We need an open cassette for 6 inch wafers, for fabs that run bonded pairs as well as standard wafers. It holds twelve. People stand it on a bench and lift wafers out with tweezers, and a robot unloads it with the cassette on its end and the wafers lying flat. They also need to tip a full load into a second, identical cassette without touching a wafer. Expect 10,000 a year, at about $30 each with tooling spread over three years.

Wafers are to SEMI M1: 150 mm across, 0.675 mm thick, 28 g, with a 57.5 mm flat that may point anywhere. Bonded pairs go up to 1.4 mm thick. Leaning neighbours mustn't touch, wafers must stay 2 mm clear of the bench and of the top plane, and none may sit unnoticed outside the twelve places. Empty mass is under 450 g. It must fit our lidded box, 185 wide, 160 long and 185 mm high inside. It sees clean-room air up to 55 °C and warm washes with neutral detergent, so it has to drain; no process baths. Surface resistivity must be 1e5 to 1e10 ohm per square.

These are fixed by the equipment. The first place is centred 21.68 ±0.15 mm from the stage surface, the rest follow every 9.525 mm, and the whole row is within ±0.25. A constant height offset inside each place is fine, since it gets taught. Wafers lie level within 0.3°. The blade is 2 mm thick and 80 wide, and needs 1 mm of lift. The stage has an open-ended slot, 5 mm wide between lugs 5 mm high, centred 85.5 mm from the cassette's foot plane, and side guides of the same height, 138.5 mm apart, 125 mm from that plane. Bench and box channels take feet 89 mm apart inside and 95 outside, ±0.5.

**Design reasoning**

**Two ways up, one set of pockets**

The same pockets have to work in two positions. On the bench the wafers stand on edge. On the tool they lie on one face, and the end of the cassette becomes its datum.

The loads are small. Twelve standard wafers weigh 12 × 0.028 × 9.81 = 3.3 N, and bonded pairs of 1.4 mm about twice that. Position, level and cleanliness decide the design, not strength. I measure y from the stage surface and z from the foot plane.

**One moulding or an assembly**

A cassette can be built from two comb-like sides screwed between end plates. That needs simpler tools, but the pitch datum then crosses joints, the joints trap wash water, and every unit carries assembly labour. A milled aluminium body avoids the joints, but at equal volume it weighs about 2.7/1.25 = 2.2 times as much as polycarbonate. That is some 850 g against a limit of 450.

One injection moulding holds all twelve pockets in one piece of steel. At 10,000 a year a single cavity is enough: even a 90 s cycle takes only 250 hours.

The material is static-dissipative polycarbonate, PC ESD. It drains charge through its bulk, so there is no coating to wear off where wafers rub. PEEK would survive far hotter duty, but 55 °C doesn't need it and the $30 aim rules it out.

**Where an upright wafer stands**

A full curved floor would hold water, and a wafer with its flat down would bridge it. Instead the bottom is open, and each wafer stands on two sloping seats just above the foot rails. The pocket floor has a radius of 76 mm, which leaves 1 mm each side of the wafer. It meets the rails in a 1.5 mm round.

A round wafer touches about 45 mm either side of centre. A flat pointing down reaches only 28.75 mm, so it misses both seats. The contacts slope at about 37°, which centres the wafer. They also push each side outward with 3.3/2 × tan 37° = 1.2 N, or about twice that with bonded pairs, and the two end walls tie the sides against that.

The wafer's centre sits at z = 85.25. Its edge is therefore 10.2 mm above the bench and 163.5 − 160.25 = 3.2 mm below the flange top.

**Ribs that guide above and grip below**

Thirteen ribs a side form the twelve pockets. They stand 10 mm deep and are 2 mm thick at the top, except the first, which is trimmed to 1.5 mm on its front. That leaves an entry of about 7.5 mm. Their tops slope at 33° to steer the wafer in. They thicken downward at 0.5° a side, so that the core can draw upward.

Near the seats the ribs spread into feet and leave a flat floor 2.8 mm wide. Two standard wafers leaning toward each other then keep about 1.3 mm between their top edges. With the plain taper carried down, the floor would be about 4 mm wide and that gap would shrink to about 0.7 mm.

The feet are about 5.7 mm thick, more than twice the 2.5 mm wall, and would sink if solid. Flutes cut from below core the eleven middle ribs on each side.

**Lying level in spite of draft**

If a wafer lay on a drafted rib flank it would tilt by 0.5°, which is over the limit. Drawing the ribs sideways with slides would remove that draft, but it adds two large slides and puts parting lines near the wafers.

I add a narrow bead along every rib but the last instead, on the side that faces up when the cassette stands on its end. The bead's crest has no draft up to z = 110. It is under 2 mm wide, so the undrafted area is small, and it is polished along the draw. Above that height it tapers, then ramps into the rib by z = 152, so an entering wafer doesn't catch.

Facing beads are 135.2 mm apart, 67.6 from the centre. A flat turned to the side lies 69.3 mm from the wafer's centre, or 68.3 after the 1 mm of side play, so the bead stays underneath.

The wafer's underside lies 4.76 − 3.36 = 1.4 mm below the middle of its place. A 2 mm blade centred on the rib clears it by 3.36 − 1 = 2.4 mm. Lift is tightest at the next rib's foot: about 2 mm for a standard wafer and 1.3 mm for a 1.4 mm pair.

**The end that meets the stage**

Two upright fins carry the cassette on the stage, and their front edges are the y = 0 datum. Two long edges are easier to correct in the mould than a whole flat wall. Their outer faces are about 137.9 mm apart at the side guides, which leaves roughly 0.6 mm of total play.

Between them a web carries a crossbar, centred at z = 85.5. It is 4.6 mm thick at its root and tapers forward. At the lug tips it measures about 4.5 mm, so the play in the 5 mm slot is about 0.5 mm. The bar stops 1 mm short of the stage, so only the fins bear. The web lies 7 mm back and clears the 5 mm lugs.

An opening above the bar gives the robot's wrist room at the first pocket. A second one lies below the bar.

**Keeping wafers out of the front gap**

Between the front wall and the first rib there is a gap that looks like a thirteenth pocket. Floors raised by only 2.5 mm, to 147 mm apart, would make a round 150 mm jam high. With its flat to one side, though, a wafer is only 75 + 69.3 = 144.3 mm wide. Turned about 7° downward, it would drop in until it is about 5 mm high, and show only some 2 mm above the flange. SEMI M1 also lets the diameter fall to 149.8 mm and the flat grow to 60, which leaves 74.9 + 68.6 = 143.5 mm.

So I raise the floors by 6 mm. They are 140 mm apart at mid-height and 141.2 where their tops begin to slope. Even the narrowest wafer stops there, and stands at least 50 mm above the flange. Solid, floor and wall would be 8.5 mm thick and would sink. A groove in the outside of each wall, open below, leaves the floor 2.5 mm thick. At the rear, the last rib merges with the wall and leaves no such gap.

**Tipping a load into a twin**

An upturned twin sits bar end over bar end, which swaps left and right. So both pins stand on the left flange and both holes go through the right one. Pins are 3.2 mm and holes 3.6, which gives 0.4 mm of play. The flanges meet as the stop.

The flange is 3 mm thick with a turned-down skirt, and is hollow underneath to save mass. The front corners have a second ledge below a groove.

**Feet**

The rails are 3 mm thick, 89 mm apart inside and 95 outside at the foot. Each has a vee and two square notches, and its ends are stepped up 4 mm.

**What the mould asks for**

A polished core forms the pockets, seats, pins and holes and draws through the open top. The opposite half forms the outer walls, rails and flutes, and the grooves behind the front floors. One slide at the bar end forms the crossbar, the corner grooves and the date dial. Keeping to one slide serves the cost aim.

The gate goes on the rear wall, away from the wafers, so both sides fill alike. The price is that the flows join in the web at the bar end. Shrinkage of about 0.5% takes 0.52 mm off the 104.775 mm row. The mould allows for it, and a drift of 0.1 percentage point costs 0.1 mm. Heat costs more: from 20 to 55 °C the last place, 126.5 mm from the stage, moves by 126.5 × 0.000065 × 35 = 0.29 mm.

**Bought parts and order of work**

There are no bought parts and nothing is joined. Mould, trim the gate, cool on a flat support, gauge with dummy wafers and a second cassette, then wash, dry, test resistivity and bag.

**Check against the brief**

- Twelve wafers, SEMI M1: met; twelve pockets 152 mm across, with 2.8 mm floors for pairs of up to 1.4 mm.
- Tweezers: the top is open, and upright pairs leave 9.525 − 1.4 = 8.1 mm between them; gripping a leaning wafer is to be tried with dummies.
- Box: met; 168 wide, 142.8 long, 166.5 mm high over the pins.
- Mass under 450 g: met on an estimate of 390 g.
- Clearance to bench and top, 2 mm: met; 3.2 mm to the top, and over 9 mm to the bench even with a flat on one seat.
- Leaning wafers: about 1.3 mm apart by geometry, less when a flat points sideways and up, where it takes away a contact with the rib; to be tested with dummies.
- First place, pitch and row: nominal as asked; tolerances to be tested. Moulded true at 20 °C, the row would miss its ±0.25 mm at 55 °C, by 0.04 mm. So the mould is to be sized for a true row at 35 °C. Heat then moves the last place by 0.16 mm either way between 15 and 55 °C, which leaves 0.09 mm for moulding scatter. That is tight; if first mouldings exceed it, it takes a grade that expands less.
- Level within 0.3°: the crests are level as drawn; warp is to be tested, since 0.3 mm over their length uses up the limit.
- Blade and 1 mm lift: met as drawn, 1.3 mm at the thickest pair; the 80 mm width passes between the rails, 89 mm apart.
- Stage slot and guides: 0.5 and 0.6 mm of play as drawn. At 55 °C the fins spread by 137.9 × 0.000065 × 35 = 0.3 mm, so their moulded width has to be gauged against the 0.3 mm left.
- Foot track: 89 and 95 mm nominal; ±0.5 to be tested.
- No unnoticed wafer outside the places: met; the front gap's floors are at most 141.2 mm apart below their sloped tops and the narrowest wafer is 143.5 mm wide, so it stays at least 50 mm above the flange.
- Transfer to a twin: 0.4 mm of play as drawn; to be tested.
- Resistivity: to be tested on moulded parts.
- 55 °C and washing: polycarbonate stays stiff beyond 100 °C, and the open bottom drains; repeated washing is to be tested.
- $30: not costed; it needs quotes for the moulding and for the mould, spread over 30,000 pieces, before release. One piece, one material, one cavity and one slide serve it.

The join in the web is the weak spot. It lies beside the datum fins, so first mouldings get checked there for strength and flatness.

design.py (build123d, millimetres) builds the pieces and their assembly, and ends with product, the parts list, where each made piece names the folder of its shop programs. Its other words: order: each copy with the way it comes from, and how far; carries: the load of its use; yearly: how many are made in a year; spec: the ratings, loads, sizes and flows of such a product.

FILE: design.py
"""Open cassette for twelve 150 mm wafers: one moulding. y = 0 is the H-bar end, the datum of the pockets."""
from math import cos, radians, sin, sqrt, tan

from build123d import *


MATERIAL = "PC ESD"
LENGTH, WIDTH, HEIGHT = 142.81, 168, 163.5
WALL = 2.5
DRAFT, SHORT_DRAFT = 0.5, 1  # on deep faces and on short ones
EDGE_R, LIP_R = 1, 0.5

WAFER_D, POCKETS, PITCH, FIRST_POCKET = 150, 12, 9.525, 21.68
AXIS_Z, FLOOR_R = 86.5, WAFER_D / 2 + 1
SEAT_W, SEAT_Z, SEAT_R = 2.8, 27, 1.5  # the flat floor is narrowest at the seats, between the feet of the ribs
BLIND_DEPTH, BLIND_Z = 6, 158  # a raised floor keeps even the narrowest wafer out of the gap ahead of the first rib
CORING_Y, CORING_W, CORING_Z = 14.7, 2.4, 153  # the groove behind that floor; its width holds at its top

# Ribs; their thickness holds at the top
RIB_T, END_RIB, RIB_DEPTH, TIP_R = 2, 0.5, 10, 0.9
ROOT_R, RIB_SINK = 0.5, 0.5
LEAD_Z, LEAD_ANGLE, KNEE_R = 162, 33, 4
BEND_Z, FOOT_Z, FOOT_BLEND, TAIL_X = 84, 50, 50, 47.5
FLUTE_Z, FLUTE_W = 42, 1.8
FLUTE_X, FLUTE_R, FLUTE_DRAFT = 51, 71, 2
REST_X, REST_W, REST_FLANK, REST_R = 67.6, 0.9, 12, 0.2  # inside the wafer's flat, however that is turned
REST_Z, RAMP_Z, RAMP_END = 110, 144, 152  # level, then drafted, then ramped down to the rib

# Shell and end walls; their places along y hold at the top
SHELL_FRONT = 9.5
SHELL_REAR, FRONT_R, REAR_R = 134, 2.5, 4
PANEL_R, BAY_R, PANEL_Z, WEB_Y = 69.5, 65, 4, 7
REAR_Y, REAR_FLAT, REAR_RAKE = 138, 92, 7  # three panels against bowing
RECESS_W, RECESS_DEPTH, RECESS_LAND = 90, 5, 1.5

# H-bar end
MOUTH_W, MOUTH_Z, THROAT_W, THROAT_Z = 132, 139, 96, 95.5
ARCH_Z, OPENING_R, OPENING_Y = 70.5, 2.5, 12.5
STRUT_T, STRUT_Z, STRUT_RAMP, STRUT_R = 3.2, 49.5, 10, 1.5
BAR_L, BAR_T, BAR_Y, BAR_Z, BAR_DRAFT, BAR_R = 119, 4.6, 1, 85.5, 2, 1.8
DIAL_AT, DIAL_D, DIAL_HUB, DIAL_LINE, DIAL_DEPTH = (57, 64), 8, 4.5, 0.6, 0.2

# Top flange
RIM_Y, RIM_R, PAD_R, FLANGE_T, SKIRT_H = 0.5, 5, 1.2, 3, 7.5
SKIRT_T, SKIRT_END = 2, 76  # the flange is cored out from below
GROOVE_X, GROOVE_H, GROOVE_L = 68.5, 2.5, 11.5
NICK_X, NICK = 72, 4
PIN_X, PIN_INSET, PIN_D, PIN_H, PIN_R, PIN_ROOT = 78, 4, 3.2, 3, 1.4, 0.3
HOLE_D, HOLE_MOUTH = 3.6, 4.2  # through the flange, with 0.4 of play on a pin

# Foot rails
TRACK_IN, TRACK_OUT, FOOT_FRONT = 89, 95, 9
FOOT_REAR = 133  # 1.5 short, so that the rear wall ends without a feather edge
NOTCH_PITCH, NOTCH_W, NOTCH_H, NOTCH_R, VEE_W, VEE_ANGLE = 33.5, 9.5, 5, 2, 10.5, 50

LEAN = tan(radians(DRAFT))
RIB_YS = [FIRST_POCKET + (k - 0.5) * PITCH for k in range(POCKETS + 1)]
PIN_YS = [PIN_INSET, LENGTH - PIN_INSET]
TOP = Plane.XY.offset(HEIGHT)
STANDING = (Align.CENTER, Align.MIN)


def across(y):
    """The plane of a wafer at y, facing the H-bar end."""
    return Plane.XZ.offset(-y)


def both_sides(half):
    """The corners of a symmetric outline, from those of its right half."""
    return [*half, *[(-u, v) for u, v in reversed(half)]]


def trough(radius, front, rear, track=0, rake=0):
    """A drafted U about the wafer axis; track adds a keel down to the floor, rake angles the rear corners forward."""
    x, z = radius * cos(radians(DRAFT)), AXIS_Z - radius * sin(radians(DRAFT))
    corner = rear - (WIDTH - REAR_FLAT) / 2 * tan(radians(rake))
    with BuildPart() as body:
        with BuildSketch(TOP):
            Polygon(both_sides([(WIDTH / 2, front), (WIDTH / 2, corner), (REAR_FLAT / 2, rear)]), align=None)
        extrude(amount=-HEIGHT)
        draft(body.faces().filter_by(Axis.Z, reverse=True), TOP, -DRAFT)
        with BuildSketch(Plane.XZ):
            with BuildLine():
                Polyline(both_sides([(x, z), (x + (HEIGHT - z) * LEAN, HEIGHT)]))
                ThreePointArc((-x, z), (0, AXIS_Z - radius), (x, z))
            make_face()
            if track:
                Trapezoid(track + 2 * AXIS_Z * LEAN, AXIS_Z, 90 + DRAFT, align=STANDING)
        extrude(amount=LENGTH, both=True, mode=Mode.INTERSECT)
    return body.part


def wafer_room():
    """The inside without its ribs: the pocket floors, the bays of the end walls and the gap between the rails."""
    with BuildPart() as room:
        add(trough(FLOOR_R, SHELL_FRONT + WALL, SHELL_REAR - WALL))
        add(trough(BAY_R, WEB_Y + WALL, REAR_Y - WALL, TRACK_IN, REAR_RAKE))
        fillet(room.edges().filter_by(Axis.Y).group_by(Axis.Z)[1], SEAT_R)  # the two seats on which the wafers stand
    return room.part


def rib_side(depth, top):
    """A rib of the right wall seen from the H-bar end: sloped lead-in, upright run, arc round the wafer and upright tail."""
    tip, back = FLOOR_R - depth, FLOOR_R + WALL
    knee_z = top - depth * tan(radians(LEAD_ANGLE))
    knee = (tip + (knee_z - BEND_Z) * LEAN, knee_z)
    tail = (TAIL_X, BEND_Z - sqrt(tip**2 - TAIL_X**2))
    with BuildSketch() as side:
        with BuildLine():
            lead = PolarLine(knee, back - knee[0], LEAD_ANGLE, length_mode=LengthMode.HORIZONTAL)
            run = Line(knee, (tip, BEND_Z))
            TangentArc(run @ 1, tail, tangent=run % 1)
            Polyline(tail, (TAIL_X - tail[1] * LEAN, 0), (back, 0), lead @ 1)
        make_face()
        for corner, radius in ((knee, KNEE_R), (tail, SEAT_R)):
            fillet(side.vertices().sort_by_distance(corner)[0], radius)
    return Plane.XZ * side.face()


def rib():
    """A slim drafted blade with rounded edges, which spreads into a foot at the seat; it stands on a strip of the wall."""
    blade = [(RIB_T / 2 + (HEIGHT - z) * LEAN, z) for z in (FOOT_Z, HEIGHT)]
    spread = ((PITCH - SEAT_W) / 2 - ROOT_R - blade[0][0]) / (FOOT_Z - SEAT_Z)
    sunk = trough(FLOOR_R + RIB_SINK, -PITCH / 2, PITCH / 2)
    with BuildPart() as body:
        extrude(rib_side(RIB_DEPTH, LEAD_Z), PITCH, both=True)
        with BuildSketch(Plane.YZ) as edge_on:
            Polygon(both_sides([(blade[0][0] + FOOT_Z * spread, 0), *blade]), align=None)
            fillet(edge_on.vertices().group_by(Axis.Y)[1], FOOT_BLEND)
        extrude(amount=WIDTH, mode=Mode.INTERSECT)
        rims = body.edges().filter_by(Axis.Y, reverse=True).filter_by_position(Axis.X, 0, FLOOR_R)
        fillet(rims.filter_by_position(Axis.Z, PANEL_Z, HEIGHT), TIP_R)
        add(sunk, mode=Mode.INTERSECT)
        add(sunk - trough(FLOOR_R, -PITCH, PITCH))
        fillet(body.edges(Select.NEW), ROOT_R)
        split(bisect_by=Plane.YZ.offset(TAIL_X - SEAT_R))
        split(bisect_by=Plane.XY.offset(LEAD_Z + ROOT_R), keep=Keep.BOTTOM)
    return body.part


def rest():
    """The bead on which a wafer lies when the H-bar is down; under the wafer its narrow, polished crest has no draft."""
    crest = (PITCH - SEAT_W) / 2
    with BuildPart() as body:
        with BuildSketch(across(crest)), Locations((REST_X, FLUTE_Z)):
            Trapezoid(REST_W + 2 * (REST_Z - FLUTE_Z) * LEAN, RAMP_END - FLUTE_Z, 90 - DRAFT, align=STANDING)
        extrude(amount=crest)
        draft(body.faces().filter_by(Axis.Y, reverse=True), across(crest), -REST_FLANK)
        with BuildSketch(Plane.YZ):
            ramp = [(crest - (RAMP_Z - REST_Z) * LEAN, RAMP_Z), (RIB_T / 4, RAMP_END), (0, RAMP_END)]
            Polygon((0, 0), (crest, 0), (crest, REST_Z), *ramp, align=None)
        extrude(amount=WIDTH, mode=Mode.INTERSECT)
        fillet(body.edges().filter_by(lambda edge: edge.length > 2 * crest and edge.center().Y > RIB_T / 2), REST_R)
        add(trough(FLOOR_R + RIB_SINK, -PITCH, PITCH), mode=Mode.INTERSECT)
    return body.part


def flutes():
    """The corings of the dividers' feet, open below."""
    with BuildPart() as body:
        with BuildSketch(Plane.XY.offset(FLUTE_Z)), Locations(((FLUTE_X + FLOOR_R) / 2, 0)):
            SlotOverall(FLOOR_R - FLUTE_X, FLUTE_W)
        extrude(amount=-FLUTE_Z / 2, taper=-FLUTE_DRAFT)
        add(trough(FLUTE_R, -PITCH, PITCH), mode=Mode.SUBTRACT)
    return rows(body.part, RIB_YS[1:-1])


def blind_floor():
    """The raised floor between the front wall and the first rib."""
    with BuildPart() as body:
        extrude(rib_side(BLIND_DEPTH, BLIND_Z), RIB_YS[0], dir=(0, 1, 0))
        add(trough(FLOOR_R + RIB_SINK, SHELL_FRONT + WALL - RIB_SINK, LENGTH), mode=Mode.INTERSECT)
    return body.part


def blind_coring():
    """The groove that cores the raised floor from outside, open below."""
    with BuildPart() as body:
        with BuildSketch(Plane.XY.offset(CORING_Z)), Locations(((FLUTE_X + WIDTH / 2) / 2, CORING_Y)):
            SlotOverall(WIDTH / 2 - FLUTE_X, CORING_W)
        extrude(amount=-CORING_Z, taper=-DRAFT)
        add(Pos(0, 0, BEND_Z - AXIS_Z) * trough(FLOOR_R - BLIND_DEPTH + WALL, 0, LENGTH), mode=Mode.SUBTRACT)
    return body.part


def rows(feature, ys=(0,)):
    """Copies of a feature of the right wall at each y, and their mirror images on the left."""
    return [Pos(0, y, 0) * one for one in (feature, feature.mirror(Plane.YZ)) for y in ys]


def recess(width):
    """The wedge by which the middle of the rear ledge slopes down to the inside."""
    y = REAR_Y - WALL - LIP_R
    with BuildPart() as wedge:
        with BuildSketch(Plane.YZ):
            Polygon((y, HEIGHT - RECESS_DEPTH), (LENGTH - RECESS_LAND, HEIGHT), (y, HEIGHT), align=None)
        extrude(amount=width / 2, both=True)
    return wedge.part


def h_openings():
    """The mouth above the crossbar and the arch below it."""
    with BuildPart() as openings:
        with BuildSketch(across(0)) as mouth:
            Polygon(both_sides([(THROAT_W / 2, THROAT_Z), (MOUTH_W / 2, MOUTH_Z), (MOUTH_W / 2, HEIGHT + 2 * OPENING_R)]), align=None)
            fillet(mouth.vertices(), OPENING_R)
        extrude(amount=-OPENING_Y)
        draft(openings.faces().filter_by(Axis.Y, reverse=True), across(0), -SHORT_DRAFT)
        with BuildSketch(across(OPENING_Y)) as arch:
            Trapezoid(TRACK_IN + 2 * ARCH_Z * LEAN, ARCH_Z, 90 + DRAFT, align=STANDING)
            fillet(arch.vertices().group_by(Axis.Y)[-1], OPENING_R)
        extrude(amount=OPENING_Y, taper=-SHORT_DRAFT)
    return openings.part


def corner_grooves():
    """The gaps between the front pads of the flange and the ledges under them."""
    with BuildPart() as grooves:
        with BuildSketch(across(0)), Locations((0, HEIGHT - FLANGE_T - GROOVE_H / 2)), GridLocations(WIDTH, 0, 2, 1):
            Rectangle(WIDTH - 2 * GROOVE_X, GROOVE_H)
        extrude(amount=-GROOVE_L, taper=SHORT_DRAFT)
    return grooves.part


def flange():
    """The top flange before it is hollowed out, with a skirt turned down at its sides and two nicks in its rear edge."""
    hem = TOP.offset(-SKIRT_H)
    with BuildPart() as body:
        with BuildSketch(TOP), Locations((0, RIM_Y)):
            RectangleRounded(WIDTH, LENGTH - RIM_Y, RIM_R, align=STANDING)
        extrude(amount=-SKIRT_H)
        draft(body.faces().filter_by(Axis.Z, reverse=True), TOP, -DRAFT)
        add(h_openings(), mode=Mode.SUBTRACT)
        fillet(body.edges().filter_by(Plane.XY, reverse=True).sort_by_distance(TOP.origin)[:2], PAD_R)
        fillet(body.edges().group_by(Axis.Z)[0], LIP_R)
        fillet(body.edges().group_by(Axis.Z)[-1], EDGE_R)
        with BuildSketch(hem), Locations((0, GROOVE_L + SKIRT_T)):
            RectangleRounded(WIDTH - 2 * SKIRT_T, LENGTH - GROOVE_L - 2 * SKIRT_T, RIM_R - SKIRT_T, align=STANDING)
        with BuildSketch(hem), Locations((0, LENGTH)):
            Rectangle(2 * SKIRT_END, 2 * RIM_R)
        extrude(amount=SKIRT_H - FLANGE_T, taper=SHORT_DRAFT, mode=Mode.SUBTRACT)
        with BuildSketch(hem), Locations((-NICK_X, LENGTH), (NICK_X, LENGTH)):
            RectangleRounded(NICK, 2 * NICK, EDGE_R)
        extrude(amount=2 * SKIRT_H, taper=DRAFT, mode=Mode.SUBTRACT)
        add(corner_grooves(), mode=Mode.SUBTRACT)
        add(Pos(0, 0, -FLANGE_T) * recess(RECESS_W + 2 * WALL))  # the underside follows the recess
    return body.part


def struts():
    """The two fins beside the web; their front edges bear on a tool's stage."""
    x, top = MOUTH_W / 2, HEIGHT - FLANGE_T / 2
    inner, outer = x + (ARCH_Z - STRUT_Z) * LEAN, x + STRUT_T - (top - STRUT_Z) * LEAN
    with BuildPart() as body:
        with BuildSketch(across(0)):
            Polygon((inner, STRUT_Z), (outer, STRUT_Z), (x + STRUT_T, top), (x, top), (x, ARCH_Z), align=None)
        extrude(amount=-OPENING_Y)
        draft(body.faces().filter_by(Axis.Y, reverse=True), across(0), SHORT_DRAFT)
        front = body.faces().sort_by(Axis.Y)[0]
        chamfer(front.edges().sort_by(Axis.Z)[-1], STRUT_RAMP, RIM_Y + 0.05, reference=front)
        fillet(body.edges().group_by(Axis.Y)[0].sort_by(Axis.Z)[0], STRUT_R)
        fillet(body.edges().filter_by(Axis.X, reverse=True).filter_by_position(Axis.Y, -RIM_Y, RIM_Y), LIP_R)
        mirror(about=Plane.YZ)
    return body.part


def crossbar():
    with BuildPart() as body:
        with BuildSketch(across(WEB_Y)), Locations((0, BAR_Z)):
            SlotOverall(BAR_L, BAR_T)
        extrude(amount=WEB_Y - BAR_Y, taper=BAR_DRAFT)
        fillet(body.edges().group_by(Axis.Y)[0], BAR_R)
    return body.part


def make_cassette():
    with BuildPart() as cassette:
        # Shell, end panels with the rails, flange and struts
        add(trough(FLOOR_R + WALL, SHELL_FRONT, SHELL_REAR))
        for end, radius in ((0, FRONT_R), (-1, REAR_R)):
            fillet(cassette.faces().sort_by(Axis.Y)[end].edges().sort_by(Axis.Z)[:-1], radius)
        add(trough(PANEL_R, 0, REAR_Y, TRACK_OUT, REAR_RAKE))
        split(bisect_by=across(WEB_Y), keep=Keep.BOTTOM)
        add(h_openings(), mode=Mode.SUBTRACT)
        fillet(cassette.edges().group_by(Axis.Y)[0].filter_by_position(Axis.Z, PANEL_Z, HEIGHT - EDGE_R), LIP_R)
        split(bisect_by=TOP.offset(-FLANGE_T / 2), keep=Keep.BOTTOM)
        add(flange())
        add(struts())

        # Hollowed out from the top
        add(wafer_room(), mode=Mode.SUBTRACT)
        lip = cassette.edges().group_by(Axis.Z)[-1].filter_by_position(Axis.X, -PIN_X, PIN_X)
        fillet(lip.filter_by_position(Axis.Y, SHELL_FRONT, REAR_Y), LIP_R)
        fillet(cassette.edges().group_by(Axis.Z)[0].filter_by(Axis.Y), EDGE_R)
        add(recess(RECESS_W), mode=Mode.SUBTRACT)
        fillet(cassette.edges(Select.NEW).sort_by(Axis.Z)[0], EDGE_R)

        # Crossbar and date dial
        add(crossbar())
        fillet(cassette.edges(Select.LAST).group_by(Axis.Y)[-1], EDGE_R)
        with BuildSketch(across(WEB_Y)), Locations(DIAL_AT):
            Circle(DIAL_HUB / 2)
            Circle(DIAL_HUB / 2 - DIAL_LINE, mode=Mode.SUBTRACT)
            Rectangle(DIAL_LINE, DIAL_HUB / 2)
            with PolarLocations(DIAL_D / 2, 12):
                Rectangle(2 * DIAL_LINE, DIAL_LINE)
        extrude(amount=-DIAL_DEPTH, mode=Mode.SUBTRACT)

        # Rails: stepped ends, a locating vee and two square notches
        with BuildSketch(Plane.YZ) as relief:
            Rectangle(2 * LENGTH, 2 * PANEL_Z)
            with Locations((FOOT_FRONT, 0)):
                Rectangle(FOOT_REAR - FOOT_FRONT, PANEL_Z, align=Align.MIN, mode=Mode.SUBTRACT)
            with Locations((LENGTH / 2, 0)):
                Triangle(a=VEE_W, B=VEE_ANGLE, C=VEE_ANGLE, align=STANDING)
                with GridLocations(2 * NOTCH_PITCH, 0, 2, 1):
                    Trapezoid(NOTCH_W, NOTCH_H, 90 - SHORT_DRAFT, align=STANDING)
            fillet(relief.vertices().group_by(Axis.Y)[1], NOTCH_R)
            fillet(relief.vertices().filter_by_position(Axis.Y, PANEL_Z - LIP_R, HEIGHT), EDGE_R)
        extrude(amount=WIDTH / 2, both=True, mode=Mode.SUBTRACT)

        # Thirteen pairs of ribs make the twelve pockets: the first is flat toward the H-bar, the last merges with the rear wall
        divider = rib()
        add(rows(divider.split(Plane((0, -END_RIB, HEIGHT), z_dir=(0, 1, -LEAN))), RIB_YS[:1]))
        add(rows(divider, RIB_YS[1:-1]))
        add(rows(divider.split(Plane((0, WALL / 2, HEIGHT), z_dir=(0, -1, LEAN))), RIB_YS[-1:]))
        add(rows(rest(), RIB_YS[:-1]))
        add(rows(blind_floor()))
        add(flutes(), mode=Mode.SUBTRACT)
        add(rows(blind_coring()), mode=Mode.SUBTRACT)

        # Transfer pins on the left, and holes on the right for those of an upturned cassette
        with BuildSketch(TOP), Locations([(-PIN_X, y) for y in PIN_YS]):
            Circle(PIN_D / 2)
        extrude(amount=PIN_H, taper=SHORT_DRAFT)
        fillet(cassette.edges(Select.LAST).filter_by(GeomType.CIRCLE).group_by(Axis.Z)[-2], PIN_ROOT)
        fillet(cassette.edges().group_by(Axis.Z)[-1], PIN_R)
        with Locations([(PIN_X, y, HEIGHT) for y in PIN_YS]):
            CounterSinkHole(HOLE_D / 2, HOLE_MOUTH / 2, FLANGE_T + GROOVE_H / 2, 90)
    return cassette.part


if __name__ == "__main__":
    assembly = Compound(children=[
        Location((0, 0, 0)) * make_cassette(),  # Cassette-1
    ])

product = {
    "name": "Cassette for twelve 150 mm wafers",
    "yearly": 10000,  # an estimate
    "pieces": {"Cassette": {"folder": "cassette", "material": MATERIAL, "finish": "black plastic"}},
    "order": [{"put": ["Cassette-1"]}],
    "carries": [{"on": ["Cassette-1"], "newtons": 3.3}],  # twelve wafers of 28 g
    "spec": {
        "size": [WIDTH, LENGTH, HEIGHT + PIN_H],
        "grams": 390,
        "wafer": WAFER_D,
        "range_c": [15, 55],
        "mates": [
            ["Cassette-1", "wafer slots 150", [0, RIB_YS[POCKETS // 2], AXIS_Z], [0, -1, 0]],  # 12 places at double pitch
            ["Cassette-1", "H-bar end on a cassette stage", [0, 0, BAR_Z], [0, -1, 0]],
            ["Cassette-1", "foot rails on an 89 / 95 track", [0, LENGTH / 2, 0], [0, 0, -1]],
            ["Cassette-1", "transfer pins and holes of a second cassette", [0, LENGTH / 2, HEIGHT], [0, 0, 1]],
        ],
    },
}
